We are a contract spraying company that flies and repairs its own machines over fields and terraces.
We need a multirotor crop-spraying drone, 4,000 a year for our crews.

1. Carry 10 litres (10 kg) of liquid, and bear it at twice its weight (200 N) in pull-ups and hard landings.
2. Take-off mass with a full tank: at most 25 kg, the limit of our flying permit.
3. Hover for 9 minutes on one charge with the tank kept full, drawing at most 3.5 kW. Use 44.4 V lithium packs, to suit our field chargers.
4. If one motor stops with a full tank, the machine must still land under control.
5. Spray at least 1.4 l/min in total at 3 bar through standard 110 degree flat-fan tips. The liquid side must withstand 4.5 bar if tips block.
6. Hold a set height over the crop by itself, on slopes, flying forward or backward, in dust and spray. Show the pilot the view ahead, at dusk too.
7. Turning propellers stay within a circle of 2.3 m. For the truck, the machine packs to 0.9 x 0.9 m and 0.7 m high, without tools and with nothing taken off.
8. Work outdoors in the wet, IP43, from 0 to 40 °C, and resist common crop chemicals.
9. One person changes the battery, fills and drains the tank and cleans the strainer, all without tools.
10. Blades, pumps and legs must be replaceable at the field's edge with hand tools.
11. The maker is a moulding and light-metal shop. It can't cut or laminate carbon fibre, and its moulding tools can't unscrew threads.

---

## What 25 kg in the air asks for

The mass budget is 13.8 kg with battery, or 23.8 kg with 10 kg of liquid. My estimate for an airframe of aluminium tubes and plates, wired, is 15.1 kg, and 25.1 kg with liquid is 0.1 kg over the limit. The arm tubes, 0.7 kg of it, are therefore of carbon fibre: 0.7 x (1 - 1.6 / 2.8) = 0.3 kg less, which leaves 14.8 kg, or 24.8 kg with liquid. I still size for 25.1 kg, which weighs 246 N.

- **Hover:** 246 / 8 = 31 N per rotor.
- **Full thrust:** 50 N per rotor, 400 N in all.
- **Tank:** 200 N downward.
- **Hard landing at 2 g:** 492 N, possibly all on one skid.
- **Blocked tips:** 4.5 bar in the pump heads.

## Rotors, arms and pumps: what loses

| Choice | Alternative at the brief's limits | Why it loses |
|---|---|---|
| Eight rotors of 533 mm on a 1,500 mm circle | Six of up to 740 mm in the 2.3 m circle | They need less hover power. With one stopped, balance needs 62 N from each of four and nothing from the one opposite, so tilt can't be corrected both ways |
| Four inner arms, each forking into two folding arms | Eight straight arms hinged at the shell | From a hinge 144 mm out, arm and pod reach 645 mm. The arm plane is 495 mm up, so they can't hang down; folded up they exceed 0.7 m |
| Two pumps, each for two tips | One pump of the same size | Four tips take 1.57 l/min. One pump sweeps only 1.66 l/min, before losses |
| Turning radar | Ultrasonic sensor looking down | It doesn't see a slope ahead, and rotor noise and spray disturb it |

Eight rotors with alternating rotation survive a stopped motor. The two a quarter turn away give 45 N each and the one opposite gives 33 N. The four of the other hand give 42, 42, 19 and 19 N. Lift, tilt and torque then balance, all below 50 N. Four motors run above their rated torque, so this is only for landing.

The tank hangs at the centre between the legs, so the balance hardly moves as it empties. The battery slides onto the top from behind, clear of the spray. Pumps sit in front of the tank, and the radar on one leg frame.

## Lift, current and nine minutes

At 23.8 kg the ideal hover power is 8 x 213 W = 1.7 kW. Taking 0.7 for the propellers and 0.7 for motors, drives and wiring gives 3.5 kW. The 12 Ah pack holds 533 Wh, or 9.1 minutes to empty. At 24.8 kg the power rises to 3.7 kW and the time falls to 8.6 minutes.

At 50 N a propeller needs about 478 W / 0.7 / 534 rad/s = 1.28 N m at 5,100 rpm. The 6010 outrunner gives 1.3 N m peak. In hover it needs 0.79 N m against 0.9 rated. The peak has almost no margin, in torque or in current: the drive's 18 A at 44.4 V give 799 W for 683 W at the shaft, so motor and drive must reach more than 85 % there, well above the 0.7 taken for hover. It goes to the bench first.

## Arms that fold and still carry thrust

The outer tube is 28 x 0.7 mm. At the knuckle's mouth it sees 50 N x 341 mm = 17 N m, or 43 MPa. The inner tube is 36 x 0.8 mm and carries two rotors. At the clamp's edge, 100 N x 559 mm = 56 N m gives 73 MPa. Roll-wrapped carbon fibre takes both easily along the tube; the bolt holes and the clamped ends need a load test. The tubes touch aluminium only in the anodised clamps, inside the shell, so the wet can't corrode it there once the shell proves tight.

Each outer arm turns on a 5 mm bolt between two fork plates. The bolt doesn't carry the flight moment alone. The knuckle shuts against a half-shell tongue of the fork, and a threaded sleeve wedges both together on a cone. That these moulded parts bear 50 N x 381 mm = 19 N m at the tongue's end isn't shown: their stress, and creep at 40 °C, must be worked out. Five turns of 3 mm pitch free it by hand. Folded arms latch in facing pairs with moulded clips, and the blades swing back on their pins.

## Landing gear

Legs are 18 x 0.8 mm tube, leaning 17.5 degrees. On one skid each leg takes 246 N, of which 74 N acts across it. Over 436 mm that is 32 N m, or about 240 MPa at the upper bolt holes, before stress concentration. 7075-T6 yields near 500 MPa. At the edge of a hole the 240 MPa rises about 2.5 times, to 600 MPa and past yield, so the wall must be thickened, at about 0.1 kg for 0.4 mm more on all four legs, and fatigue calculated.

## Pumping chemicals at 3 bar

A diaphragm keeps the liquid away from every bearing. Its effective diameter is 21 mm and its stroke 1.6 mm: 0.55 ml a turn, 1.66 l/min at 3,000 rpm. Two size 01 tips need 0.79 l/min, so 48 % delivery is enough. At 3 bar the force is 104 N on a 0.8 mm throw, 0.083 N m against 0.095 rated. At 4.5 bar it is 0.125 N m against 0.2 peak. A ball valve returns liquid to the inlet at 5 N / 12.6 mm² = 4 bar.

## Radar

The antenna turns about a horizontal axis across the flight, so it looks ahead, down and behind. Power and data cross an inductive coupler, with no slip ring to wear. The centres of mass of antenna and carrier lie either side of the axis, for balance.

## Pieces for 4,000 machines

| Pieces | Material | Process and what it asks |
|---|---|---|
| Bottom plate; top plate | 7075-T6; 6061-T6, 2 mm | Laser cut; dowel and nut holes reamed |
| Legs, skids | 7075-T6 | Sawn, drilled in a jig |
| Root clamps | 6061-T6 | Extruded lengths, drilled |
| Fork and hub plates | 6061-T6 | Stamped, pin holes reamed |
| Motor rings, leg yokes, hub caps, radar base, camera housing | A380 | Die-cast with draft; fits machined |
| Forks, knuckles, pods, tees, braces, blades | PA6-GF30 | Moulded; even walls and side slides |
| Shell, lower cover, pump cover | ASA | Moulded |
| Tank | HDPE | Blow moulded, 2 mm; HDPE lugs welded on |
| Tank cap, strainer cup | PP | Moulded, threads cut on the lathe |
| Diaphragms, liquid seals | FKM | Pressed or die-cut |

Knuckle threads are also cut on the lathe; lock sleeves and the tank outlet are tapped. This respects the limit on unscrewing tools.

**Bought:** rotor, pump and radar motors, cells, flight controller, receivers, radar module, camera, flow sensor, nozzles, plugs, standard hardware and the carbon fibre arm tubes, cut and drilled by their supplier.

## Wires inside, hoses outside

Two 16 mm² wires carry 3.7 kW / 44.4 V = 83 A in hover at 24.8 kg, from a 150 A plug to the power board. Eight leads run through the inner tubes and part at the forks. Rubber bungs shut the tubes on both sides of the open fold. Pump plugs are coded differently from radar and sensor plugs, because they carry pack voltage.

Suction hoses are 12 mm and nozzle hoses 8 mm. The nozzle hoses run up the legs and under the arms, where a leak shows and stays out of the electronics.

## Building and repairing it

1. Bottom plate, lower clamps, leg yokes and the chin with its pump board.
2. One leg frame, the tank, then the other frame.
3. Power board, then four finished arm sets laid in their clamps.
4. Controller and top plate, then pumps, radar, nozzles and hoses.
5. Shell, battery seat, propellers and battery.

Two screws free a hub cap and its blades. Three screws free the whole pump unit from the tank, once its cover, hoses and cables are off. Legs are cross-bolted.

## Check against the brief

| Need | Verdict |
|---|---|
| 1. 10 litres, 200 N | Volume met, about 12 litres to the brim by estimate; load to be tested |
| 2. 25 kg | Not shown yet: 25.1 - 0.3 = 24.8 kg as drawn is an estimate under 1 % below the limit, to be weighed. The carbon fibre arm tubes that save the 0.3 kg are dearer, and their bolt holes need a load test. The 0.2 kg left free, half of which the thicker legs take, is gone with a tenth more on the eight 255 g motors, so need 3 also takes the lighter cells named under the weak spots |
| 3. 9 minutes, 3.5 kW, 44.4 V | Voltage met; time and power missed at 24.8 kg: 8.6 minutes to empty, 7.6 before it lands by itself, and 3.7 kW. Larger propellers on longer arms must cut the power: 600 mm on a 1,700 mm circle fill the 2.3 m and draw 3.7 x 533 / 600 = 3.3 kW, to be measured in hover; stronger motors and the folded width have to be worked out within 25 kg |
| 4. One motor stopped | 45 N of 50 N by calculation at 44.4 V; not shown on a low pack, for which the stronger motors of need 3 must be sized. Control, current and motor heat to be tested |
| 5. 1.4 l/min; 4.5 bar | 1.57 l/min nominal; both to be tested |
| 6. Height and view | To be tested |
| 7. Size | Met as drawn: 2.03 of 2.3 m turning; about 0.81 of 0.9 m square folded, over the blades; 0.60 of 0.7 m high. Need 3's propellers and arms reopen the first two |
| 8. IP43, 0 to 40 °C, chemicals | To be tested; if solvents in the spray craze the polycarbonate lenses or ASA covers, these need another plastic |
| 9. No tools | Met: plug, strap and leaf catch; hand-turned cap and strainer cup. But draining through the cup wets the hand with chemicals: a drain tap has yet to be added |
| 10. Field repair | Met; a pump change takes new ear clips for the suction hoses, and the leg with the compass needs the shell off |
| 11. Maker's limits | Met; the carbon fibre tubes come cut and drilled |

Weak spots, all still open:
- Aluminium plates, legs and skids still cost mass that need 3 lacks.
- The flight time leaves no reserve in the pack, and an empty pack drops the machine. The flight controller reads the pack's voltage and lands the machine by itself while a minute's hover is left, 3.7 kW / 60 = 62 Wh; discharges in hover, at 0 °C too, must set that voltage. This leaves (533 - 62) Wh / 3.7 kW = 7.6 minutes before the landing. The pack must grow by that charge, in cells of 200 Wh/kg instead of 533 Wh / 3.5 kg = 152 Wh/kg. They save 0.8 kg, of which a minute's hover takes back 62 / 200 = 0.3 kg; their 150 A at full thrust and the total within 25 kg are still to be proven.
- A motor change needs a soldering iron; plugs on the phase leads would spare it, if the buyer wants that done in the field.
- The battery plug is the only hard isolation; the buyer is to be asked whether the crews need a separate switch.
- The tank wall may run thin at the root of the spout, so it is measured on the first mouldings; a thin root needs a thicker parison there.

The model that follows is still drawn without the new propellers, motors and pack, the thicker legs and the drain tap. All five hold up its release.

design.py (build123d, millimetres) builds the pieces and their assembly, and ends with product, the parts list, where each made piece names the folder of its shop programs. Its other words: bodies: what moves as one, the first standing still; joins: how the copies of a body hold; joints: a tree, each at 0 in the pose drawn; stops: copies that meet at the end of a range; loops: pins that close a linkage; order: each copy with the way it comes from, and how far; show: about six seconds of the product at work; limbs: a latch, tab or flap that bends as part of its piece; yearly: how many are made in a year; spec: the ratings, loads, sizes and flows of such a product; drives: what moves each axis; tools: tool points with their payload; balances: it walks, flies, swims or balances; harnesses: wires and cables with their ends, holds and runs, cut to length. Part 1 of 4:

FILE: design.py
"""Eight-rotor crop sprayer with a 10 litre tank, folding arms, twin diaphragm pumps and a turning radar."""

import math
from functools import cache

from build123d import *


X, Y, Z = Vector(1, 0, 0), Vector(0, 1, 0), Vector(0, 0, 1)
DRAFT = 0.6
WALL = 2
M3_CLEAR, M4_CLEAR = 3.4, 4.5
PILOT = 2.4  # for 2.9 thread-forming screws
CLINCH_M3 = 4.2

# Ratings
PACK_VOLTS, ROTOR_AMPS, ROTOR_PEAK, PHASE_AMPS = 44.4, 10.7, 18, 12.2  # a rotor at its rated torque and at full thrust
PUMP_AMPS, SPRAY_AMPS, AVIONICS_AMPS = 0.9, 2.4, 0.3

# Layout
WHEELBASE = 1500
ARM_Z = 495
FORK_R = 380
ROTOR_AHEAD = WHEELBASE / 2 * math.cos(math.radians(22.5)) - FORK_R
ROTOR_ASIDE = WHEELBASE / 2 * math.sin(math.radians(22.5))
SPREAD = math.degrees(math.atan2(ROTOR_ASIDE, ROTOR_AHEAD))
BRANCH = math.hypot(ROTOR_AHEAD, ROTOR_ASIDE)
PROP_ANGLES = [159, 110, 94, 100, 146, 154, 33, 2]
NOZZLE_ARMS = [0, 3, 4, 7]
AERIAL_FORKS = [0, 2]

# Centre frame
CLAMP_FROM, CLAMP_TO, CLAMP_W, CLAMP_H = 102, 134, 50, 19.5
CLAMP_GAP, LOBE_HALF = 0.4, 27
THROUGH_BOLTS, SADDLE_BOLTS = ([(r, v) for r in (108, 128)] for v in (-21.5, 21.5))  # over the leg, and away from it
CLAMP_BOLTS = THROUGH_BOLTS + SADDLE_BOLTS
DOWEL_R, DOWEL_HOLE = 118, 3.96
ARM_BOLTS = [(DOWEL_R, v) for _, v in CLAMP_BOLTS[::2]]  # they hold the arm with the top plate off
BOTTOM_T, TOP_T = 2, 2
DECK_Z = ARM_Z - CLAMP_H
UNDER_Z = DECK_Z - BOTTOM_T
TOP_Z = ARM_Z + CLAMP_H
COVER_BOLTS = [(x, y) for x in (-68, 68) for y in (-36, 36)] + [(-38, 100), (38, 100)]
BOARD_POSTS = [(-46, 0), (46, 0), (0, 46), (0, -30)]
BOARD_T = 1.6
POWER_HALF, POWER_FLAT = 62, 22
STANDOFF = 6
POWER_Z = DECK_Z + STANDOFF
ARM_SOCKET, BATTERY_PADS, AUX_PADS = (43.5, 8.7), (-6, -47), (14, -57)
BATTERY_PITCH, BATTERY_DRILL = 14, 6.2
SHELF_POST, SHELF_T = 12, 1.5
SHELF_Z = POWER_Z + BOARD_T + SHELF_POST
DAMPER_T = 3
CONTROLLER = (58, 42, 13)
CONTROLLER_Z = SHELF_Z + SHELF_T + DAMPER_T
MODULE, MODULE_X = (30, 48, 14), 96
PORT_AT, PORT_X, PORT_Y, MODULE_PORT_AT = 6.5, 16, 8, 10
RECEIVER, RECEIVER_X, RECEIVER_PORT_AT = (28, 36, 10), 98, 3.5  # one close under each shoulder of the shell, beside the battery
TRAY_Z, TRAY_POSTS = TOP_Z - STANDOFF - SHELF_T, [(69, -12), (69, 12)]
COMPASS_AT, COMPASS_L, COMPASS_WAY = 135, 30, (103.5, 63)  # in the right rear leg, 330 from the power board

# Shell
SHELL_HALF = [(76, -128), (121, -83), (121, 83), (70, 134), (52, 122)]
SEAM_Z, FLOOR_Z, VALLEY_Z, RIDGE_Z = 468, 457, 520.5, 528.5
SHELL_LEAN, CHEEK_LEAN, NOSE_LEAN, SHUT_OFF = 3, 8, 24, 4
KNEE_Z, NOSE_HALF, FACET_ANGLE = 456, 34, 30  # the nose slopes forward between two facets, and runs into the chin at the knee
HEM = [(49, 434), (54, KNEE_Z), (74, KNEE_Z), (118, SEAM_Z)]  # lower edge of chin and cheek
VALLEY_HALF, ROOF_FLAT, ROOF_ARCH = 48, 70, 160
CORNER_AT = (SHELL_HALF[2][0] + SHELL_HALF[2][1]) / math.sqrt(2)
RIM_Z, RIM_INSET = SEAM_Z + 2, WALL + 0.6  # the lower cover lies inside the shell's skirt
ARM_HOLE = 41
WELL, GASKET_T = (72, 100), 3  # opening over the flight controller
CHIN_HALF, CHIN_BACK, CHIN_Z, CHIN_LEAN = 49.5, -44, 433, 10
PUMP_BOARD, PUMP_BOARD_Y, PUMP_BOARD_Z = (42, -23, 38), -88, 443  # half width, front and back
PUMP_BOARD_BOLTS = [(x, -18.5) for x in (-37.5, 37.5)]
AUX_SOCKET, LINK_SOCKET, CAMERA_SOCKET = (8.5, 12), (20, -18.6), (-19, -18)
CHIN_SOCKETS, CHIN_TURNS = [(x, y) for y in (-76, -57) for x in (-33, 33)], (195, -15, 180, 0)  # two pumps, radar and flow sensor
CHIN_THREAD, CHIN_MOUTH, PLUG_BEND, PLUG_ARM, LEAD_D = 10, 6, 19, 20, 4  # M8 connectors, IEC 61076-2-104
PUMP_PINS = (1, 3, 2, 4)  # A-coded: battery plus, ground, speed and tacho
SENSOR_PINS = (1, 5, 3, 4)  # B-coded, so that radar and flow sensor fit no pump's socket: 12 V, ground, CAN high and CAN low
FILTER, FILTER_Y = (56, 36, 6), 84
SOCKET_AT, SOCKET_TURN, SOCKET_W, SOCKET_H = (-47, -97, 490), -20, 13.6, 27  # upright, beside the left arm's root
SOCKET_BOLTS, SOCKET_FACE, SOCKET_SEAT, SOCKET_MOUTH = [(12.5, -3), (12.5, 7)], -4, -6.5, 12  # the socket lies behind the nose
SOCKET_BOOT, BOOT_WALL = (6, 35), 1.5
HOOD, HOOD_AT = (16, 36, 22), 36
FOOT_X, FOOT_W, FOOT_BACK = 17.5, 20, -17
STRAP_X, STRAP_W, STRAP_T, STRAP_Z = -12, 30, 2, 471
EYE_Z, EYE_H, EYE_GAP, EYE_BAR = 9, 5, 5, 3  # on the battery's front face, above its underside
CAMERA_HALF, CAMERA_FRONT, CAMERA_BACK, CAMERA_H, CAMERA_WALL = 45, -114, -88, 42, 1.6
CAMERA_BOLTS, CAMERA_SEAT, CAMERA_RIM = [(-22, -94), (22, -94)], 3.6, 1.4
CAMERA_BODY, CAMERA_WAY, CAMERA_DRAIN = (76, 26, 9), (15, 7, 0, -107), (36, -100)
LENSES = [(-28, 18), (0, 15), (28, 18)]

# Battery
BATTERY_W, BATTERY_L, BATTERY_H, BATTERY_R, SLEEVE_W, SLEEVE_WALL = 152, 198, 70, 7, 145, 1.9
BATTERY_FRONT, BATTERY_Z, CAP_L = -105, 529.5, 24
CAP_BOLTS = [(x, z) for x in (-68, 68) for z in (-30, 30)]
CAP_FACE, POST_FROM, POST_PROUD = 19, 57, (1, 2.5)  # the corner posts stand proud of the cap's face, and of the sleeve below and above
PANEL, PANEL_Z, PANEL_FACE = (106, 37), 2, 33  # the step on the front that carries button, lamps and lead
BUTTON_X, LAMPS_X, LAMPS_Z = -41, [-28 + 7 * k for k in range(4)], 3
SIDE_H, SIDE_T, SIDE_RIB, SIDE_RIBS = 56, 1.4, 1.4, 14
SEAT_HALF, SEAT_FROM = 37, -78
SEAT_TO = BATTERY_FRONT + BATTERY_L - CAP_L
SEAT_BOLTS, SEAT_SPACER = [(x, y) for x in (-22, 22) for y in (-58, 58)], 8  # the spacers carry the seat through the shell
SEAT_LEAD = (20, 3, 1.5)  # lead-in of the flanges: length, at each side, underneath
CATCH_BOLTS, CATCH_ROOT, CATCH_AT, CATCH_END = [(0, 8), (0, 20)], 25, 85, 115
CATCH_W, CATCH_T, CATCH_LAND, TOOTH_W, TOOTH_H = 24, 0.8, 6.2, 11, 4.5
LEAD_X, LEAD_Z, LEAD_HOLE, CAP_WALL = 35, PANEL_Z, 21, 2.4
CELLS_FROM, CELLS_L, CELL_PAD, CELL_PAD_T = -10, 174, (100, 58), 4  # the rear cap squeezes the pad by a third
SIDE_FOAM_H, FOAM_LEAD, FRONT_FOAM_H = 46, 12, 7  # the cells' own padding at their sides and front

INNER_D, OUTER_D, TUBE_WALL, OUTER_WALL = 36, 28, 0.8, 0.7
INNER_FROM, INNER_TO = 100, FORK_R - 14
OUTER_FROM, OUTER_TO = 48, BRANCH - 42
FORK_H, FORK_BACK, FORK_PLATE_T = 21, -42, 2
FORK_BOLTS = [-35, -21]
PLATE_BOLTS = [(-25.5, -15), (-8, 0), (-25.5, 15)]
PLATE_RIB, PLATE_RIB_AT = (11, 2.7, 0.8), 16.3  # length, width and height; its middle from the pivot
FORK_BOSS, FORK_BOSS_D = 8, 10
PIVOT = (22, 19)  # along and beside the outer arm
PIVOT_ON_FORK = Vector(*PIVOT).rotate(Axis.Z, SPREAD)
PIVOT_D, THRUST_T = 5, 1
FOLD, FOLD_GAP = 104.25, 59  # two arms that face each other are latched side by side, that far apart
FOLD_SKEW = math.degrees(math.asin(FOLD_GAP / (FORK_R + PIVOT_ON_FORK.X - PIVOT_ON_FORK.Y) / math.sqrt(2)))
FOLD_UNDER, FOLD_OVER = (135 - SPREAD + side * FOLD_SKEW for side in (1, -1))
LOCK_FROM, TONGUE_TO, THREAD_FROM, THREAD_TO, LOCK_TO, KNUCKLE_TO = 32, 44, 50, 74, 76, 84
NUT_FROM = THREAD_FROM + 4  # spare thread, with which the cone takes up tolerance and wear
CONE_BIG, CONE_SMALL, WIRE_WAY = 19, 18.3, 14.8  # radii
LOCK_D, LOCK_PITCH, LOCK_TURNS = 36, 3, 5
LOCK_CREST, LOCK_ROOT, LOCK_DRILL = 35.9, 32.15, 33.2  # M36 x 3, 6H/6g
SPIGOT_D, GLUE_GAP, CROSS_PIN, CROSS_PIN_D = 32, 0.15, 79, 3
ROOT_BUNG, BUNG_L, ARM_LEAD_D, COAX_D = 124, 8, 7, 1.13
ROOT_WAYS, COAX_WAY, POD_WAY = [(-6.5, -5), (6.5, -5)], (0, 9), (5.6, -3.5)
TUBE_DRAIN, WEEP_D = FORK_R - 50, 0.9
GUIDE_AT, GUIDE_EYE = sum(FORK_BOLTS) / 2, (0, 11.8, -8)
CLIP_AT, CLIP_W, CLIP_SCREW_Z, CLIP_EAR = 110, 10, -20, 4
CLIP_ROOT, CLIP_TONGUE_Z, CLIP_TONGUE_T, CLIP_NIB, CLIP_BEND = 7.5, -21.3, 2, 1.5, 3.5

# Motor pod, heights from the arm's axis
POD_R, POD_FLOOR, POD_RIM, POD_NECK = 38, -19, 10, -82
POD_BOLTS = [(x, y) for x in (-26, 26) for y in (-16, 16)]
POD_POST, POD_CROSS, POD_PAD = 5, -56, 17.5
POD_LEAD_IN = (1.5, 18)  # length and angle for the O-ring, ISO 3601-2
LENS_W, LENS_H, LENS_Z = 30, 11, -3
BAND_R, BAND_H = POD_R + 0.8, 13
CATCH_Y, CATCH_H = -28, 2  # rib behind which the facing arm's clip snaps
RING_TOP, RING_T, FINS = 20, 3, 28
MOTOR_BOLTS = [(16, 0), (0, 16), (-16, 0), (0, -16)]
DRIVE_R, DRIVE_Z = 32, 13.5  # the board hangs face down under the ring
DRIVE_BOLTS = [(0, -27), (0, 27)]
PAD_X, PAD_SIZE = 7, (12, 40, 4)
PHASE_X, PHASE_PITCH, PHASE_WAY, SUPPLY_PAD_X = 22, 6, 29, -20
PHASE_WINDOW, PHASE_LEAD_D = (6, 12.6), 2.9
RING_GROOVE = (34.45, 6.9, 2)  # radius, height and width
BELL_D, BELL_TOP, PROP_SEAT = 69, 48, 51.5
BEARING_Z = [24, 38]

# Propeller
PROP_D = 533
BLADE_PIVOT, BLADE_PIN, BLADE_ROOT_D, BLADE_ROOT_T = 21, 5, 19, 4.5
BLADE_SWING = (94, 125)  # back until it meets the bell, ahead until it meets the cap
HUB_BOLTS, HUB_T = [-8, 8], 2.5
BLADE_Z = PROP_SEAT + HUB_T + THRUST_T + BLADE_ROOT_T / 2
WAVE_Z = BLADE_Z + BLADE_ROOT_T / 2 + THRUST_T
CAP_Z = WAVE_Z + 0.7  # the wave washer is drawn flat; it presses in a gap of 0.5 to 0.9
HUB_CAP_T, PIN_IN_CAP, PIN_EYE = 6, 3.1, BLADE_PIN + 0.1
PIN_HEAD, PIN_SEAT, PIN_JOURNAL = (8, 1.5), BLADE_PIN + 0.03, BLADE_PIN - 0.04
CHORD_STEPS, CHORD_FULL = [0, 0.06, 0.18, 0.35, 0.55, 0.78, 1], [0, 0.55, 0.92, 1, 0.82, 0.45, 0]
# radius, leading edge, trailing edge, pitch angle, thickness
BLADE_ROWS = [(25, 7, -7, 0, 4), (35, 9, -10, 3, 4), (48, 13, -20, 14, 4), (62, 16, -32, 19, 4), (76, 17, -37, 19, 3.8), (100, 17, -33, 16.5, 3.5),
              (140, 15, -28, 12.4, 3), (185, 12, -22, 9.4, 2.5), (230, 9, -16, 7.8, 2), (PROP_D / 2, 5, -11, 6.8, 1.5)]

# Nozzle rod, from the rotor's axis
ROD_X, ROD_END, ROD_FLANGE = -27, -208, 4.4
NOZZLE_D, NOZZLE_L, NOZZLE_FLAT, NOZZLE_DIMPLE, NOZZLE_SCREW_Z = 14, 24, 5, 1.5, 8  # the flat sets the fan across the line of flight
ROD_FOOT_D = 19.2
HOSE_THREAD, HOSE_NUT_L = 10, 16  # 1 mm pitch

# Landing gear; places on a leg are measured along it from the skid's axis
SKID_X, SKID_Z, SKID_D, SKID_L = 245, 15, 20, 510
FOOT_L, SKID_AHEAD, FOOT_GROOVES = 110, 14, (-8, -18, -28)
LEG_D, LEG_Y, LEG_LEAN = 18, 66, 17.5
TEE_FLOOR, LEG_FROM, LEG_TO = 13.2, 14.5, 470
TEE_TOP, TEE_HALF, TEE_BOLT, TEE_PAD = 62, 22, 46, 13
YOKE_MOUTH, YOKE_BOLT, YOKE_T, YOKE_BORE, YOKE_DRILL = 436, 446, 4, 18.1, 17.8
LEG_BOLTS = [(TEE_PAD, 0), (TEE_PAD, TEE_BOLT), (12.2, YOKE_BOLT)]
BRACE_HIGH, BRACE_LOW, BRACE_H, BRACE_HALF = 228, 100, 18, 6
BRACED = [(0, BRACE_HIGH), (1, BRACE_LOW), (1, BRACE_HIGH)]  # leg frame and place; only the radar's frame has a low brace
BRACE_BOLTS = [-22, 22]
EAR, EAR_HALF = 17, 5
HANGER_AT, HANGER_H = 312, 18

# Tank
TANK_R, TANK_WALL, TANK_HALF, TANK_ROOF = 30, 2, 116, 48
TANK_LEVELS, TANK_FRONT_LEVELS = (218, 254, 332, 354), (248, 322)  # floor, foot and shoulder of the sides, roof; foot and shoulder of front and back
LUG_D, LUG_H = 26, 14
NECK_AT, NECK_TILT, NECK_D = (203, 0, 380), 25, 84
NECK_PITCH, NECK_THREAD, NECK_BEAD = 5, -12.8, 1.8  # two turns from that height
CAP_SEAL_T, VENT_Z = 3, 4
CAP_RIM, CAP_RUN_OUT, CAP_CREST, CAP_ROOT = -17, (-5.4, 6), NECK_D / 2 + 0.4, NECK_D / 2 + NECK_BEAD + 0.4
CAP_GROOVE, CAP_TIP = NECK_THREAD - 2 * NECK_PITCH + 0.6, 2  # the neck's ridge lies on the groove's lower flank
NECK_KNEE = (32, 55, 15)  # depth under the mouth, radius, angle
TANK_CLIP = (62, 28)  # beside the middle and up the shoulder
TANK_CLIP_EYE = (0, 8, 4.3)
OUTLET_Y, OUTLET_HOLE, OUTLET_BARBS, OUTLET_DROP = -20, 24, (-8, 8), 12
OUTLET_L, CUP_D, CUP_PITCH, CUP_IN, CUP_RELIEF, CUP_SEAL_T = 28, 30, 2, 11, (27.2, 3), 1.5
CUP_Z = -OUTLET_L - 0.8 * CUP_SEAL_T

# Pumps
PUMP_X, PUMP_Z = 40, 284
BRACKET_T = 2
BRACKET_Y = -(TANK_HALF + TANK_R + LUG_H)
BRACKET_BOLTS = [(-72, 266), (72, 266), (0, 297)]
CASE_W, CASE_H, CASE_L, SHAFT_AT = 46, 44, 46, 23
CASE_BOLTS = [(x, y) for x in (-19, 19) for y in (-18, 18)]
PUMP_MOTOR_BOLTS, CASE_EAR = [-27, 27], 4.6
THROW, PUMP_SHAFT = 0.8, 5
CRANK_SHELF, SHAFT_BEARING, SHAFT_END = (-14, -9), (PUMP_SHAFT, 11, 5), -13  # the shaft is carried on both sides of the eccentric
ECCENTRIC = (10.01, 12, 13.5, 7.5)  # journal, collar, length, length of the journal
SET_SCREW_Z, SHAFT_FLAT = 5.5, 2
CIRCLIP_GROOVE = (4.8, -3.6, 1.1)  # radius, height and width, DIN 471
DIAPHRAGM_D, DIAPHRAGM_T, CHAMBER_D, PISTON_D = 33, 1.5, 26, 16
ROLL_T, BEAD = 0.8, 1.4
DIAPHRAGM_TOP = CASE_L + 0.8 * DIAPHRAGM_T
VALVE_AT, VALVE_T, VALVE_X = CASE_L + 7, 3, 7.5
HEAD_GASKET_T, HEAD_LAND, HEAD_T = 1.5, 0.4, 4
HEAD_AT = VALVE_AT + VALVE_T + 0.8 * HEAD_GASKET_T + HEAD_LAND
BARB_AT, BARB_END, BARB_D, BARB_BORE = HEAD_AT + 5.5, -38, 6, 3.8
PORT_D, PORT_BORE, STEM_D, STEM_IN = 9, 6.8, 10, 14  # spigots of the suction hoses; stem for a 10 mm push-in port, ISO 14743
# Relief valve from outlet to inlet: 5 N on a seat of 4 lifts at 4 bar
RELIEF_Z, RELIEF_SEAT, RELIEF_D, RELIEF_BALL, RELIEF_PLUG = HEAD_AT + 6, 1, 4, 6, 8
RELIEF_SPRING = {"wire": 0.6, "outer": 6, "active_coils": 7, "free_length": 16.4, "fitted_length": 11.5}
PLUG_SEAL_T = 1.5
COVER_AT, COVER_BOLT_Y, COVER_DRAFT = HEAD_AT + 13, 14, 4
COVER_BODY, COVER_HUMP = (82.5, -43, 32.5, 77), (66, 60, 50)  # half width, bottom, top and depth; half width, top and depth over the motors
COVER_RIB, HUMP_RIBS, TOP_RIBS = 1.5, (36.5, 41.5, 46.5), [8 * k for k in range(-4, 5)]
SENSOR, SENSOR_Z, SENSOR_BOLTS, SENSOR_OUTLETS = (38, 20, 72), 207, (-14, 14), (26, 44)  # drum, barrels and length
SENSOR_WAIST, SENSOR_RISE = 30, 12  # the outlets, beside and above the drum's axis
HOSE_D, SLEEVED_D, PUMP_HOSE_D = 8, 9, 12

# Radar
RADAR_X, RADAR_Z, RADAR_D, RADAR_L, RADAR_BASE = 218, 178, 109, 130, 15
RADAR_BOLTS = [(x, y) for x in (-24, 24) for y in (-24, 24)]
GIMBAL_BOLTS = [(-10, 0), (10, 0)]
RADAR_GROOVE = (51.05, 24.5, 2)  # radius, height and width
GLAND_Y, DRUM_SCREW_Z, DRUM_SCREWS = 33, 20, (90, 210, 330)
RADAR_BRACKET_W, RADAR_WINDOWS = 64, [(0, 30), (GLAND_Y, 14)]
GIMBAL_TOP, CARRIER_W, CARRIER_T, CARRIER_Y = 30, 36, 1.5, 4.9  # carrier and antenna balance about the axis
ANTENNA_BOLTS = [48, 104]


def lean(depth, angle=DRAFT):
    return depth * math.tan(math.radians(angle))


def level(z):
    return Plane.XY.offset(z)


def across(x):
    """The plane at x; its outlines are (y, z)."""
    return Plane.YZ.offset(x)


def front(y):
    """The plane at y, facing -y; its outlines are (x, z)."""
    return Plane.XZ.offset(-y)


def box(u0, u1, v0, v1):
    return [(u0, v0), (u1, v0), (u1, v1), (u0, v1)]


def centred(w, h, u=0, v=0):
    return box(u - w / 2, u + w / 2, v - h / 2, v + h / 2)


def both_sides(half):
    """An outline from its half at u > 0."""
    return [*half, *[(-u, v) for u, v in reversed(half)]]


def both_ends(half):
    """An outline from its half at v > 0."""
    return [*half, *[(u, -v) for u, v in reversed(half)]]


def outline(points, radius=0):
    area = sum(a[0] * b[1] - a[1] * b[0] for a, b in zip(points, [*points[1:], points[0]]))
    with BuildSketch() as sketch:
        Polygon(*(points if area > 0 else points[::-1]), align=None)
        if radius:
            fillet(sketch.vertices(), radius)
    return sketch.face()


def pad(plane, points, depth, radius=0, draft=0, both=False, mode=Mode.ADD):
    """Extrudes an outline with round corners; it narrows away from the plane by the draft."""
    face = plane * (outline(points, radius) if isinstance(points, list) else points)
    ways = (depth, -depth) if both else (depth,)
    halves = [extrude(face if way > 0 else -face, abs(way), taper=draft, mode=Mode.PRIVATE) for way in ways]
    add(halves[0] + halves[1] if both else halves[0], mode=mode)


def pocket(plane, points, depth, radius=0, draft=0, both=False):
    pad(plane, points, depth, radius, draft, both, Mode.SUBTRACT)


def turned(profile, at=(0, 0, 0), way=Z, corners=(), mode=Mode.ADD):
    """Revolves a profile of (radius, height); corners lists (index, radius) of those that are rounded."""
    face = outline(profile)
    for index, radius in corners:
        face = face.fillet_2d(radius, [face.vertices().sort_by_distance((*profile[index], 0))[0]])
    add(Plane(at, z_dir=way) * Solid.revolve(Plane.XZ * face, 360, Axis.Z), mode=mode)


def boss(at, way, d, length, draft=0, mode=Mode.ADD):
    turned([(0, 0), (d / 2, 0), (d / 2 - lean(length, draft), length), (0, length)], at, way, mode=mode)


def hole(at, way, d, depth, draft=0):
    boss(at, way, d, depth, draft, Mode.SUBTRACT)


def waisted_hole(at, way, d, depth):
    """A hole that two core pins make; it is narrowest where they meet."""
    turned([(0, -depth), (d / 2 + lean(depth), -depth), (d / 2, 0), (d / 2 + lean(depth), depth), (0, depth)], at, way, mode=Mode.SUBTRACT)


def groove(radius, height, width):
    tube((0, 0, height), Z, 2 * radius + 4, 2 * radius, width, Mode.SUBTRACT)


def blind_hole(at, way, d, depth, core, core_depth):
    """A blind hole, tapped or reamed to d, that ends in the drill's point."""
    turned([(0, 0), (d / 2, 0), (d / 2, depth), (core / 2, depth), (core / 2, core_depth), (0, core_depth + 0.3 * core)], at, way, mode=Mode.SUBTRACT)


def tube(at, way, d, bore, length, mode=Mode.ADD):
    turned(box(bore / 2, d / 2, 0, length), at, way, mode=mode)


def band(path, thickness, radius):
    """The section of a strip that is bent along path, its middle line, with that inner radius."""
    points = [Vector(*p) for p in path]
    ways = [(b - a).normalized() for a, b in zip(points, points[1:])]
    sides = [Z.cross(w) for w in ways]
    mitres = [sides[0], *[(a + b) / (1 + a.dot(b)) for a, b in zip(sides, sides[1:])], sides[-1]]
    left, right = ([p + m * (s * thickness / 2) for p, m in zip(points, mitres)] for s in (1, -1))
    face = outline([(p.X, p.Y) for p in left + right[::-1]])
    for k, (a, b) in enumerate(zip(ways, ways[1:]), 1):
        inner, outer = (left[k], right[k]) if a.cross(b).Z > 0 else (right[k], left[k])
        for corner, r in ((inner, radius), (outer, radius + thickness)):
            face = face.fillet_2d(r, [face.vertices().sort_by_distance(corner)[0]])
    return face


# A leg frame: z up the legs, x outward, y along the skid
LEG_FRAME = Pos(SKID_X, 0, SKID_Z) * Rot(0, -LEG_LEAN, 0)


def spot(place, x=0, y=0, z=0):
    return (place * Pos(x, y, z)).position


def heading(place, way):
    return spot(place, *way) - place.position


CHEEKS = Pos(0, SHELL_HALF[0][1], SEAM_Z) * Rot(90 - CHEEK_LEAN, 0, 0)


def nose_y(z):
    return SHELL_HALF[0][1] + lean(KNEE_Z - SEAM_Z, CHEEK_LEAN) + lean(z - KNEE_Z, NOSE_LEAN)


def on_nose(x, z):
    """A place on the nose's face: z out of it, y up."""
    return Pos(x, nose_y(z), z) * Rot(90 - NOSE_LEAN, 0, 0)


STRAP = on_nose(STRAP_X, STRAP_Z)
SOCKET = Pos(*SOCKET_AT) * Rot(0, 0, SOCKET_TURN) * Rot(90, 0, 0)
SOCKET_BRACKET = Plane(SOCKET * across(FOOT_X).location)
FOOT_BOLTS = [tuple(spot(SOCKET, FOOT_X + u, 0, FOOT_BACK))[:2] for u in (-5, 5)]


# ---------------------------------------------------------------- arms


def make_inner_tube():
    with BuildPart() as part:
        tube((INNER_FROM, 0, 0), X, INNER_D, INNER_D - 2 * TUBE_WALL, INNER_TO - INNER_FROM)
        hole((DOWEL_R, 0, 0), -Z, 4.2, INNER_D)
        hole((TUBE_DRAIN, 0, 0), -Z, 2, INNER_D)
        for x in FORK_BOLTS:
            hole((FORK_R + x, 0, -INNER_D), Z, M3_CLEAR, 2 * INNER_D)
    return part.part


def make_outer_tube():
    with BuildPart() as part:
        tube((OUTER_FROM, 0, 0), X, OUTER_D, OUTER_D - 2 * OUTER_WALL, OUTER_TO - OUTER_FROM)
        hole((BRANCH + POD_CROSS, 0, -OUTER_D), Z, M3_CLEAR, 2 * OUTER_D)
        hole((CROSS_PIN, -OUTER_D, 0), Y, CROSS_PIN_D, 2 * OUTER_D)
    return part.part


def bung(bore, ways):
    """Shuts a tube of that bore round its leads, so that the open fold stays outside the electronics' room"""
    r = bore / 2 + 0.3
    turned([(0, 0), (r - 0.8, 0), (r, 1.5), (r, BUNG_L - 1.5), (r - 0.8, BUNG_L), (r - 2.2, BUNG_L), (r - 2.4, 2), (0, 2)], way=X)
    for (y, z), d in ways:
        boss((1, y, z), X, d + 3, BUNG_L - 2, 1)
        hole((0, y, z), X, d, BUNG_L)


def make_root_bung():
    with BuildPart() as part:
        bung(INNER_D - 2 * TUBE_WALL, [*[(way, ARM_LEAD_D) for way in ROOT_WAYS], (COAX_WAY, COAX_D)])
    return part.part


def make_pod_bung():
    with BuildPart() as part:
        bung(OUTER_D - 2 * OUTER_WALL, [(POD_WAY, ARM_LEAD_D)])
    return part.part


def fork_socket():
    with BuildPart() as bore:
        turned([(0, FORK_BACK), (INNER_D / 2 + 0.32, FORK_BACK), (INNER_D / 2 + 0.04, INNER_TO - FORK_R), (15, INNER_TO - FORK_R), (14.9, -9), (0, -9)], way=X)
    return bore.part


def make_fork(drilled=True):
    with BuildPart() as tongue:  # the half shell that the knuckle shuts against
        turned([(WIRE_WAY, -2), (CONE_BIG, -2), (CONE_BIG, LOCK_FROM), (CONE_SMALL, TONGUE_TO), (WIRE_WAY, TONGUE_TO)], way=X)
        split(bisect_by=Plane.XZ)
    with BuildPart() as part:
        add(tongue.part.rotate(Axis.Z, SPREAD))
        split(bisect_by=Plane.XZ, keep=Keep.BOTTOM)
        mirror(about=Plane.XZ)
        turned([(0, FORK_BACK), (20.6, FORK_BACK), (20.6, -10.6), (14, -10), (0, -10)], way=X)
        for x, reach in ((-32.5, 22), (-18.5, 23), (-12.4, 24)):  # ribs round the socket
            pad(front(0), centred(2.8, 2 * FORK_H - 1, x), reach, draft=DRAFT, both=True)
        for z in (-7, 7):
            pad(front(0), box(-32.5, -12, z - 1.2, z + 1.2), 21.5, draft=DRAFT, both=True)
        with BuildPart(mode=Mode.PRIVATE) as web:  # seats of the two plates
            pad(front(0), [(-50, 17.6), (-7, 17.6), (-3, 16.4), (40, 16.4), (40, 19.3), (29, 19.3), (28.5, FORK_H), (26, FORK_H), (25.5, 19.3), (0, 19.3), (-4, FORK_H), (-50, FORK_H)], 25, draft=DRAFT, both=True)
            pad(level(0), both_ends([(FORK_BACK, 9), (-12, 19), (-3, 19), (14, 12), (30, 7)]), 30, mode=Mode.INTERSECT)
            boss((FORK_BOSS, 0, FORK_H - 3), Z, FORK_BOSS_D - 0.2, FORK_PLATE_T + 4)
        add(web.part)
        add(web.part.mirror(Plane.XY))
        pad(front(0), centred(6.2, 9.9, PLATE_BOLTS[0][0], FORK_H - 5), 18.2, draft=DRAFT, both=True)  # bosses of the top plate's screws
        pad(front(0), centred(6.4, 3, PLATE_BOLTS[1][0], FORK_H - 4.4), 3.5, draft=DRAFT, both=True)
        add(fork_socket(), mode=Mode.SUBTRACT)
        for way in (Z, -Z):
            hole(X * FORK_BOSS + way * (FORK_H + FORK_PLATE_T + 1), -way, 4.8, 6.5, 1)
        for x, y in PLATE_BOLTS[::2]:
            hole((x, y, FORK_H), -Z, PILOT, 7, DRAFT)
        if drilled:
            for x in FORK_BOLTS:
                hole((x, 0, -30), Z, M3_CLEAR, 60)
            for x, y in PLATE_BOLTS:
                blind_hole((x, y, FORK_H), -Z, 3, 7, 2.5, 7.8)
            hole((FORK_BOSS, 0, -30), Z, 6, 20)  # M6 for an aerial, else a drain
    return part.part


def plate_ribs():
    """Middle and angle of the ribs that run from each pivot toward two screws."""
    for side, bolts in ((-1, PLATE_BOLTS[:2]), (1, PLATE_BOLTS[1:])):
        pivot = Vector(PIVOT_ON_FORK.X, side * PIVOT_ON_FORK.Y)
        for way in ((Vector(bolt) - pivot).normalized() for bolt in bolts):
            yield pivot + way * PLATE_RIB_AT, math.degrees(math.atan2(way.Y, way.X))


def make_fork_plate(embossed=True):
    length, width, height = PLATE_RIB
    with BuildPart() as part:
        pad(level(0), both_ends([(FORK_BACK, 10), (PIVOT_ON_FORK.X, PIVOT_ON_FORK.Y + 10), (30, 8)]), FORK_PLATE_T, 7)
        for middle, angle in plate_ribs() if embossed else ():
            for z, mode in ((FORK_PLATE_T, Mode.ADD), (0, Mode.SUBTRACT)):
                pad(Plane(Pos(middle + Z * z) * Rot(0, 0, angle)), centred(length + 2 * height, width + 2 * height), height, draft=45, mode=mode)
        for x, y in on_x(FORK_BOLTS) + PLATE_BOLTS:
            hole((x, y, 0), Z, M3_CLEAR, FORK_PLATE_T)
        for side in (-1, 1):
            hole((PIVOT_ON_FORK.X, side * PIVOT_ON_FORK.Y, 0), Z, PIVOT_D + 0.1, FORK_PLATE_T)
        hole((FORK_BOSS, 0, 0), Z, FORK_BOSS_D, FORK_PLATE_T)
    return part.part


def knuckle_relief():
    """Where the fork's tongue lies; its face falls away toward the pivot."""
    return [(10, lean(TONGUE_TO - 10, 0.7)), (TONGUE_TO + 0.3, 0), (TONGUE_TO + 0.3, -25), (10, -25)]


def knuckle_cone(over=0):
    return [(0, PIVOT[0]), (CONE_BIG + over + lean(LOCK_FROM - PIVOT[0], 3), PIVOT[0]), (CONE_BIG + over, LOCK_FROM), (CONE_SMALL + over, TONGUE_TO)]


def make_knuckle(moulded=False):
    half = FORK_H - THRUST_T
    stock = [(LOCK_D / 2 + 0.01, THREAD_TO)] if moulded else [(CONE_SMALL - 0.01, TONGUE_TO + 1), (LOCK_CREST / 2, TONGUE_TO + 1), (LOCK_CREST / 2, THREAD_FROM), (LOCK_D / 2, THREAD_FROM), (LOCK_D / 2, THREAD_TO)]
    floor, mouth = (OUTER_D / 2 - 0.6, OUTER_D / 2 - 0.2) if moulded else [(OUTER_D + GLUE_GAP) / 2] * 2
    with BuildPart() as part:
        turned([*knuckle_cone(), *stock, (SPIGOT_D / 2 + 0.05, THREAD_TO), (SPIGOT_D / 2 - 0.05, KNUCKLE_TO), (0, KNUCKLE_TO)], way=X)
        pad(across(PIVOT[0]), box(-5, PIVOT[1], -half + 0.4, half - 0.4), 2.2, draft=1, both=True)
        boss((*PIVOT, -half), Z, 10, 2 * half)
        pocket(level(0), knuckle_relief(), 25, both=True)
        pocket(level(0), centred(8, 2, PIVOT[0], PIVOT[1] + 5.7), FORK_H, both=True)  # flat for the gate
        turned([(0, 15), (WIRE_WAY + 0.15, 15), (WIRE_WAY - 0.2, OUTER_FROM - 3), (13, OUTER_FROM - 1.5), (13, OUTER_FROM), (floor, OUTER_FROM),
                (mouth, KNUCKLE_TO - 1), (OUTER_D / 2 + 0.5, KNUCKLE_TO), (0, KNUCKLE_TO)], way=X, mode=Mode.SUBTRACT)
        hole((*PIVOT, -FORK_H), Z, PIVOT_D + (-0.2 if moulded else 0.1), 2 * FORK_H)
        if not moulded:
            hole((CROSS_PIN, -OUTER_D, 0), Y, CROSS_PIN_D, 2 * OUTER_D)
    return part.part


def make_lock_sleeve(moulded=False):
    core = (LOCK_D - LOCK_PITCH) / 2
    thread = [(core - 0.05, NUT_FROM), (core - 0.35, LOCK_TO)] if moulded else [(LOCK_D / 2, NUT_FROM), (LOCK_D / 2, LOCK_TO)]
    with BuildPart() as part:
        turned([(0, LOCK_FROM), (21.2, LOCK_FROM), (20.6, THREAD_FROM), (20.4, 66), (20, 69), (19.9, LOCK_TO), (0, LOCK_TO)], way=X)
        for k in range(8):  # grip ribs
            pad(Plane(Rot(45 * k + 22.5, 0, 0) * across(LOCK_FROM).location), box(-1.4, 1.4, 19.6, 22.6), 31, 0.8, DRAFT)
        turned([(0, LOCK_FROM), (CONE_BIG + 0.5, LOCK_FROM), (CONE_BIG - 0.025, LOCK_FROM + 0.5), (CONE_SMALL, TONGUE_TO), (CONE_SMALL - 0.1, NUT_FROM), *thread, (0, LOCK_TO)], way=X, mode=Mode.SUBTRACT)
    return part.part


def make_arm_clip():
    """Catches the facing arm when both are folded: its pod lies against the cheek, and the tongue's nib snaps behind the rib under it."""
    cheek, lip, catch = FOLD_GAP - BAND_R, LENS_Z + BAND_H / 2 + 0.6, FOLD_GAP + CATCH_Y
    top, under, nib = CLIP_TONGUE_Z, CLIP_TONGUE_Z - CLIP_TONGUE_T, CLIP_TONGUE_Z + CLIP_NIB
    with BuildPart() as part:
        for points in (box(-CLIP_EAR, CLIP_ROOT, under - 1.2, -13),
                       [(13, lip + 2.4), (cheek + 0.7, lip + 2.4), (cheek + 0.7, lip + 0.7), (cheek, lip), (cheek, nib + 1.3), (CLIP_ROOT - 1, nib + 1.3), (CLIP_ROOT - 1, -12)],
                       [(CLIP_ROOT - 1, top), (catch, top), (catch + 1.2, nib), (catch + 2, nib), (catch + 8, under), (catch + 7.3, under - 1.2), (catch + 3.5, under), (CLIP_ROOT - 1, under)]):
            pad(across(0), points, CLIP_W / 2, 0.4, DRAFT, both=True)
        pocket(across(0), box(CLIP_ROOT - 1, cheek - 2.2, nib + 3.3, lip), CLIP_W / 2, 0.5, -DRAFT, both=True)
        turned([(0, -CLIP_W / 2), (16.4, -CLIP_W / 2), (16.5, 0), (16.4, CLIP_W / 2), (0, CLIP_W / 2)], way=X)
        hole((-CLIP_W, 0, 0), X, OUTER_D, 2 * CLIP_W)
        pocket(across(0), box(-1.4, -0.2, -26, -10), CLIP_W, both=True)
        hole((0, -1, CLIP_SCREW_Z), -Y, 3.2, 5)
        hole((0, -1, CLIP_SCREW_Z), Y, PILOT, CLIP_ROOT + 1)
    return part.part


def make_arm_boot():
    """Seals an inner arm in the shell's corner; z is the arm's axis, 0 at the shell's outside."""
    bore, seat = INNER_D / 2 - 0.6, ARM_HOLE / 2 + 0.25  # squeezed by a quarter between tube and shell
    with BuildPart() as part:
        turned([(bore, -4), (seat, -4), (seat, 1.2), (22.5, 1.2), (22.5, 3), (20, 5), (bore, 5)])
    return part.part


def make_hose_guide():
    with BuildPart() as part:
        pad(level(0), box(-12, 12, -5, 7), -2.5, 3, 1)
        pad(level(0), box(-4.5, 4.5, 5.3, 18.5), -14.7, 1, DRAFT)
        hole(Vector(GUIDE_EYE) - X * 5, X, SLEEVED_D, 10)
        for x in FORK_BOLTS:
            hole((x - GUIDE_AT, 0, 1), -Z, M3_CLEAR, 5)
    return part.part


# ---------------------------------------------------------------- motor pods


def lens_window():
    with BuildPart() as window:
        pad(across(POD_R + 2), centred(LENS_W, LENS_H, 0, LENS_Z), -9, LENS_H / 2 - 0.5, 3)
    return window.part


def wire_window():
    with BuildPart() as window:
        boss((OUTER_TO - BRANCH - 1, 0, 0), X, OUTER_D - 1.4, 12, 1)
        split(bisect_by=Plane((-43, 0, 5.4), z_dir=(0.02, 0, 1)), keep=Keep.BOTTOM)
    return window.part


def make_motor_pod(drilled=True):
    low, high, (lead, angle) = LENS_Z - BAND_H / 2, LENS_Z + BAND_H / 2, POD_LEAD_IN
    with BuildPart() as part:
        turned([(0, POD_FLOOR), (POD_R - 0.5, POD_FLOOR), (POD_R - 0.25, low), (BAND_R - 0.15, low), (BAND_R, 0), (BAND_R - 0.05, high), (POD_R - 0.05, high), (POD_R - 0.15, POD_RIM), (0, POD_RIM)], corners=[(1, 3)])
        pad(level(POD_FLOOR), box(0, 15, CATCH_Y - 2, CATCH_Y), -CATCH_H, 0.8, 1)
        boss((POD_NECK, 0, 0), X, 33.5, -POD_NECK - 39)
        with BuildPart(mode=Mode.ADD):  # the neck's root passes under the ring
            boss((-40, 0, 0), X, 33.5, 9)
            split(bisect_by=level(POD_RIM - 0.5), keep=Keep.BOTTOM)
        for x in (-78, -68, -46):
            boss((x - 1.2, 0, 0), X, 36, 2.4)
        for way in (Z, -Z):
            boss((POD_CROSS, 0, 0), way, 9, POD_PAD, 2)
        turned([(0, POD_FLOOR + WALL), (POD_R - 2.6, POD_FLOOR + WALL), (POD_R - 2.3, POD_RIM - lead), (POD_R - 2.3 + lean(lead, angle), POD_RIM), (0, POD_RIM)], corners=[(1, 1)], mode=Mode.SUBTRACT)
        add(lens_window(), mode=Mode.SUBTRACT)
        add(wire_window(), mode=Mode.SUBTRACT)
        hole((12, 0, POD_FLOOR), Z, WEEP_D, WALL)
        for x, y in POD_BOLTS:
            boss((x, y, POD_FLOOR + 1), Z, 7.2, POD_POST - POD_FLOOR - 1, 0.8)
            hole((x, y, POD_POST), -Z, M3_CLEAR + 0.4, 30, 0.65)
        hole((POD_NECK, 0, 0), X, OUTER_D + 0.8, OUTER_TO - BRANCH - POD_NECK, 0.53)
        if drilled:
            hole((POD_CROSS, 0, -20), Z, M3_CLEAR, 40)
    return part.part


def make_pod_lens():
    with BuildPart() as part:
        tube((0, 0, POD_FLOOR), Z, 2 * BAND_R + 0.8, 2 * BAND_R - 4, 30)
        add(lens_window(), mode=Mode.INTERSECT)
    return part.part


def make_motor_ring(tapped=True):
    """Motor seat and heat sink of the drive board."""
    under = RING_TOP - RING_T
    with BuildPart() as part:
        turned([(0, RING_TOP), (POD_R - 1, RING_TOP), (POD_R, RING_TOP - 1), (POD_R + 0.1, under), (35.6, under), (35.45, 6), (33.2, 6), (33, under), (0, under)])
        if tapped:
            groove(*RING_GROOVE)
        for k in range(FINS):
            pad(Plane(Rot(0, 0, (k + 0.5) * 360 / FINS) * Pos(0, 0, under)), box(34.5, POD_R - 0.1, -0.9, 0.9), POD_RIM + 0.2 - under, draft=1.5)
        for x, y in POD_BOLTS:
            boss((x, y, under), -Z, 7, under - POD_POST, 1)
            pad(Plane((x, y, under), x_dir=(x, y, 0), z_dir=Z), box(0, 4, -3.2, 3.2), 6.2 - under, draft=1)
            if tapped:
                blind_hole((x, y, POD_POST), Z, 3, 9.5, 2.5, 11.5)
        for x, y in DRIVE_BOLTS:
            boss((x, y, under), -Z, 6.5, under - DRIVE_Z, 2)
            if tapped:
                hole((x, y, DRIVE_Z), Z, 3, 10)
        for x, y in MOTOR_BOLTS:
            hole((x, y, under), Z, M3_CLEAR, RING_T)
        pocket(level(under), centred(*PHASE_WINDOW, PHASE_WAY), RING_T, 2)
    return part.part


def make_phase_grommet():  # closes the ring's window round the motor leads
    with BuildPart() as part:
        pad(level(0), centred(*[size + 0.5 for size in PHASE_WINDOW]), RING_T, 2.25)
        pocket(level(0), centred(PHASE_LEAD_D, 3 * PHASE_LEAD_D), RING_T, 1.4)
    return part.part


def make_thermal_pad():
    with BuildPart() as part:
        pad(level(0), centred(*PAD_SIZE[:2]), PAD_SIZE[2], 1)
    return part.part


def make_drive_board():
    with BuildPart() as part:
        boss((0, 0, 0), Z, 2 * DRIVE_R, BOARD_T)
        for x, y in POD_BOLTS:
            hole((x, y, 0), Z, 8.4, BOARD_T)
        for x, y in DRIVE_BOLTS:
            hole((x, y, 0), Z, 3.2, BOARD_T)
        pocket(level(0), centred(10, 9.4, PHASE_WAY + 2), BOARD_T, 3)
        for k in (-1, 0, 1):  # wire pads
            hole((PHASE_X, k * PHASE_PITCH, 0), Z, 2.15, BOARD_T)
        for y in (-3.6, 3.6):
            hole((SUPPLY_PAD_X, y, 0), Z, 3, BOARD_T)
    return part.part


def make_motor_base():
    with BuildPart() as part:
        turned([(8, RING_TOP), (33, RING_TOP), (33, 25), (20, 25), (20, 26.5), (11, 26.5), (11, 43), (8, 43), (8, BEARING_Z[1]), (7, BEARING_Z[1]), (7, BEARING_Z[0] + 5), (8, BEARING_Z[0] + 5)])
        for x, y in MOTOR_BOLTS:
            hole((x, y, RING_TOP), Z, 3, 7)
    return part.part


def make_motor_stator():
    with BuildPart() as part:
        turned([(11, 30), (19, 30), (19, 27.5), (28.5, 27.5), (28.5, 30), (30, 30), (30, 40), (28.5, 40), (28.5, 42.5), (19, 42.5), (19, 40), (11, 40)])
        with Locations((0, 0, 35)), PolarLocations(26, 24):
            Box(10, 1.2, 20, mode=Mode.SUBTRACT)
    return part.part


def make_motor_bell():
    r = BELL_D / 2
    with BuildPart() as part:  # magnet ring, lid, shaft and the retainer that carries the lift
        turned([(0, 21.5), (5.2, 21.5), (5.2, BEARING_Z[0]), (4, BEARING_Z[0]), (4, 43), (5.2, 43), (5.2, 43.6), (12, 43.6), (14, 46), (30.3, 45), (30.3, 25.6), (r, 25.6), (r, 40.5), (r - 1, 41),
                (r - 1, 42), (r, 42.5), (r, 45), (r - 3, BELL_TOP), (14, BELL_TOP), (13, PROP_SEAT), (3, PROP_SEAT), (3, PROP_SEAT + 2), (0, PROP_SEAT + 2)])
        for x in HUB_BOLTS:
            hole((x, 0, PROP_SEAT), -Z, 3, 6)
    return part.part


# ---------------------------------------------------------------- propellers


def dog_bone(end, waist):
    with BuildSketch() as sketch:
        with Locations((-BLADE_PIVOT + 3, 0), (BLADE_PIVOT - 3, 0)):
            SlotOverall(end + 6, end)
        Rectangle(2 * BLADE_PIVOT, waist)
        fillet([v for v in sketch.vertices() if abs(abs(v.Y) - waist / 2) < 0.01], 4)
    return sketch.face()


def make_hub_plate():
    with BuildPart() as part:
        pad(level(0), dog_bone(20, 14), HUB_T)
        hole((0, 0, 0), Z, 6.1, HUB_T)
        for x in HUB_BOLTS:
            hole((x, 0, 0), Z, M3_CLEAR, HUB_T)
        for x in (-BLADE_PIVOT, BLADE_PIVOT):
            hole((x, 0, 0), Z, BLADE_PIN, HUB_T)
    return part.part


def make_hub_cap(drilled=True):
    with BuildPart() as part:
        pad(level(0), dog_bone(20, 13), 2, draft=1.5)
        pad(level(2), dog_bone(15, 9), HUB_CAP_T - 2, draft=18)
        for x in HUB_BOLTS:  # the posts set the squeeze of the wave washers
            boss((x, 0, 0), -Z, 6.2, CAP_Z - PROP_SEAT - HUB_T, 1)
            if drilled:
                hole((x, 0, -10), Z, M3_CLEAR, 20)
        for x in (-BLADE_PIVOT, BLADE_PIVOT) if drilled else ():
            blind_hole((x, 0, 0), Z, PIN_EYE, PIN_IN_CAP + 0.3, PIN_EYE - 0.2, PIN_IN_CAP + 0.8)
    return part.part


def make_blade_pin():
    """Pressed into the hub plate from below, up to its head; the cap carries its other end."""
    (d, head), top = PIN_HEAD, CAP_Z - PROP_SEAT + PIN_IN_CAP
    seat, journal = PIN_SEAT / 2, PIN_JOURNAL / 2
    with BuildPart() as part:
        turned([(0, -head), (d / 2, -head), (d / 2, 0), (seat, 0), (seat, HUB_T - 0.3), (journal, HUB_T), (journal, top - 0.4), (journal - 0.4, top), (0, top)])
    return part.part


def blade_rows(count=21):
    """The blade's rows at even steps."""
    first, last = BLADE_ROWS[0][0], BLADE_ROWS[-1][0]
    for k in range(count):
        r = first + (last - first) * k / (count - 1)
        a, b = next(pair for pair in zip(BLADE_ROWS, BLADE_ROWS[1:]) if pair[1][0] >= r - 1e-6)
        yield [u + (v - u) * (r - a[0]) / (b[0] - a[0]) for u, v in zip(a, b)]

def blade_lines(row, hand):
    """Upper and lower side of a section, from the leading to the trailing edge; the origin is the pivot."""
    r, lead, trail, pitch, thick = row
    camber = 0.035 * (lead - trail) * min(pitch / 6, 1)
    sides = []
    for side in (1, -1):
        points = []
        for t, full in zip(CHORD_STEPS, CHORD_FULL):
            y = lead + (trail - lead) * t
            z = lean(y, pitch) + camber * (4 * t * (1 - t) - 0.8) + side * (0.4 + (thick / 2 - 0.4) * full)
            points.append(Vector(r - BLADE_PIVOT, hand * y, z))
        sides.append(points)
    return sides


def blade(hand):
    sections = []
    for row in blade_rows():
        upper, lower = blade_lines(row, hand)
        sections.append(Face(Wire([Edge.make_spline(upper, parameters=CHORD_STEPS), Edge.make_line(upper[-1], lower[-1]), Edge.make_spline(lower, parameters=CHORD_STEPS), Edge.make_line(lower[0], upper[0])])))
    with BuildPart() as part:
        loft(sections)
        turned([(0, -BLADE_ROOT_T / 2), (BLADE_ROOT_D / 2, -BLADE_ROOT_T / 2), (BLADE_ROOT_D / 2, BLADE_ROOT_T / 2), (0, BLADE_ROOT_T / 2)])
        hole((0, 0, -5), Z, BLADE_PIN + 0.2, 10)
        pocket(level(0), centred(2, 8, -BLADE_ROOT_D / 2 - 0.8), 5, both=True)  # flat for the gate
    return part.part


def make_propeller_blade_ccw():
    return blade(1)


def make_propeller_blade_cw():
    return blade(-1)


# ---------------------------------------------------------------- nozzles


def make_nozzle_rod(drilled=True):
    """A channel, open toward the body, in which the hose runs down to the nozzle; the origin is on its axis, in the arm's plane."""
    top, floor = POD_FLOOR - ROD_FLANGE, ROD_END + NOZZLE_L
    with BuildPart() as part:
        turned([(0, top + 1), (12.5, top + 1), (12.5, top - 30), (11, top - 34), (10, floor - 3), (0, floor - 3)])
        split(bisect_by=Plane.YZ)
        pad(across(0), both_sides([(12.5, top + 1), (12.5, top - 30), (11, top - 34), (10, floor - 3)]), -9, draft=DRAFT)
        pad(across(0), box(-21, 21, top, POD_FLOOR), 9, 1, DRAFT, both=True)
        boss((0, 0, floor - 1), -Z, ROD_FOOT_D, NOZZLE_L - 1)
        with BuildPart(mode=Mode.SUBTRACT):
            turned([(0, top - 0.15), (10, top - 0.15), (10, top - 29), (8.6, top - 33), (7.6, floor), (0, floor)], corners=[(1, 1.3), (4, 1.3)])
            split(bisect_by=Plane.YZ)
            pad(across(-10), both_sides([(10.1, top - 0.05), (10.1, top - 29), (8.7, top - 33), (7.7, floor - 0.1)]), 10, 1.4, 0.55)
        with BuildPart(mode=Mode.SUBTRACT):
            boss((0, 0, ROD_END), Z, NOZZLE_D + 0.55, NOZZLE_L + 0.5, 0.52)
            split(bisect_by=Plane((NOZZLE_FLAT + 0.05, 0, floor), z_dir=X.rotate(Axis.Y, -0.52)), keep=Keep.BOTTOM)
        if drilled:
            for x, y in POD_BOLTS[:2]:
                hole((x - ROD_X, y, top - 1), Z, M3_CLEAR, ROD_FLANGE + 2)
            hole((0, 0, ROD_END + NOZZLE_SCREW_Z), X, 3, ROD_FOOT_D)
    return part.part


def make_nozzle_body():
    with BuildPart() as part:
        turned([(0, NOZZLE_L), (NOZZLE_D / 2, NOZZLE_L), (NOZZLE_D / 2, 0), (8, 0), (8, -5), (6, -6), (6, -40), (8, -41), (8, -50), (0, -50)])
        pocket(level(0), box(NOZZLE_FLAT, NOZZLE_D, -NOZZLE_D, NOZZLE_D), NOZZLE_L)
        hole((NOZZLE_FLAT, 0, NOZZLE_SCREW_Z), -X, 3.2, NOZZLE_DIMPLE)
        hose_union((0, 0, NOZZLE_L), Z)
        hole((0, 0, -50), Z, 3.6, 50 + NOZZLE_L + HOSE_NUT_L)
        boss((4, 0, -24), X, 17, 18)
        boss((22, 0, -24), X, 8, 9)
        boss((31, 0, -24), X, 17, 8, 5)  # knob of the bleed valve
    return part.part


def make_drip_valve_cap():
    with BuildPart() as part:
        turned([(8.5, 9), (14, 9), (14, 26), (10, 30), (4, 30), (4, 22), (8.5, 22)], (0, 0, -24), X)
        for k in range(6):
            pad(Plane(Pos(0, 0, -24) * Rot(60 * k + 30, 0, 0) * across(9).location), box(-2, 2, 13, 16), 16, 1)
    return part.part


def make_spray_cap():
    """Quarter-turn cap with its 110 degree flat fan tip."""
    with BuildPart() as part:
        turned([(8, -42), (12, -42), (12, -54), (6, -56), (4, -60), (0.6, -60), (1.8, -50), (8, -50)])
        for side in (-1, 1):
            pad(level(-53), centred(4, 8, 0, side * 14), 10, 1)
        pocket(across(0), [(-1, -60.5), (1, -60.5), (0, -58)], 8, both=True)
    return part.part


def make_aerial():
    with BuildPart() as part:
        turned([(0, 7), (3, 7), (3, 0), (6.5, 0), (6.5, -14), (5.5, -16), (5, -104), (0, -104)], corners=[(6, 3)])
    return part.part


# ---------------------------------------------------------------- centre frame and shell


def on_diagonals(points):
    """Points given along and beside an inner arm, at all four arms."""
    return [tuple(Vector(*p).rotate(Axis.Z, 225 + 90 * k))[:2] for k in range(4) for p in points]


def make_bottom_plate():
    with BuildPart() as part:
        tongue = -6  # it carries the main socket
        pad(level(0), [(-67, -106), (tongue, -106), (tongue, -66), (36, -66), (50, -89), *both_sides([(76, -115), (114, -77), (114, 77), (77, 114)])], BOTTOM_T, 5)
        pocket(level(0), centred(30, 16, -28, -70), BOTTOM_T, 6)
        hole((*COMPASS_WAY, 0), Z, 10, BOTTOM_T)
        pocket(level(0), centred(56, 42, 0, FILTER_Y), BOTTOM_T, 6)
        pocket(level(0), box(-32, 32, -18, 32), BOTTOM_T, 12)
        for x, y in on_diagonals(CLAMP_BOLTS) + COVER_BOLTS + BOARD_POSTS + FOOT_BOLTS:
            hole((x, y, 0), Z, M3_CLEAR, BOTTOM_T)
        for x, y in on_diagonals([(DOWEL_R, 0)]):
            hole((x, y, 0), Z, DOWEL_HOLE, BOTTOM_T)
    return part.part


def make_top_plate():
    with BuildPart() as part:
        pad(level(0), on_diagonals(both_ends([(79, -LOBE_HALF), (CLAMP_TO, -LOBE_HALF)])), TOP_T, 5)
        pocket(level(0), centred(*WELL), TOP_T, 10)
        for x, y in on_diagonals(CLAMP_BOLTS) + both_sides(TRAY_POSTS):
            hole((x, y, 0), Z, M3_CLEAR, TOP_T)
        for x, y in SEAT_BOLTS:
            hole((x, y, 0), Z, CLINCH_M3, TOP_T)
        for x, y in BOARD_POSTS[:2] + COVER_BOLTS[:4] + on_diagonals(ARM_BOLTS):  # for the driver
            hole((x, y, 0), Z, 6, TOP_T)
    return part.part


def saddle():
    """Half a root clamp, below the arm's axis."""
    pad(across(CLAMP_FROM), box(-CLAMP_W / 2, CLAMP_W / 2, -CLAMP_H, -CLAMP_GAP), CLAMP_TO - CLAMP_FROM, 0.8)
    hole((CLAMP_FROM, 0, 0), X, INNER_D, CLAMP_TO - CLAMP_FROM)


def make_lower_saddle():
    with BuildPart() as part:
        saddle()
        for x, y in SADDLE_BOLTS + ARM_BOLTS:
            hole((x, y, 0), -Z, 3, CLAMP_H)
        for x, y in THROUGH_BOLTS:
            hole((x, y, 0), -Z, M3_CLEAR, CLAMP_H)
        hole((DOWEL_R, 0, 0), -Z, 4.2, CLAMP_H)
    return part.part


def make_upper_saddle():
    with BuildPart() as part:
        saddle()
        for x, y in CLAMP_BOLTS + ARM_BOLTS:
            hole((x, y, 0), -Z, M3_CLEAR, CLAMP_H)
    return part.part


def make_shelf():
    with BuildPart() as part:
        pad(level(0), both_sides([(6, -36), (14, -23), (31, -23), (52, -5), (52, 5), (5, 52)]), SHELF_T, 4)
        for x, y in BOARD_POSTS:
            hole((x, y, 0), Z, M3_CLEAR, SHELF_T)
    return part.part


def make_receiver_tray():
    with BuildPart() as part:
        pad(level(0), box(TRAY_POSTS[0][0] - 5, RECEIVER_X + RECEIVER[0] / 2, -RECEIVER[1] / 2, RECEIVER[1] / 2), SHELF_T, 3)
        for x, y in TRAY_POSTS:
            hole((x, y, 0), Z, M3_CLEAR, SHELF_T)
    return part.part


def socket_bracket_path():
    """The middle line of the bracket as the socket's (y, z): foot and upright."""
    foot, upright = DECK_Z + BRACKET_T / 2 - SOCKET_AT[2], SOCKET_SEAT - BRACKET_T / 2
    return [(foot, FOOT_BACK - 5), (foot, upright), (SOCKET_BOLTS[1][1] + 5, upright)]
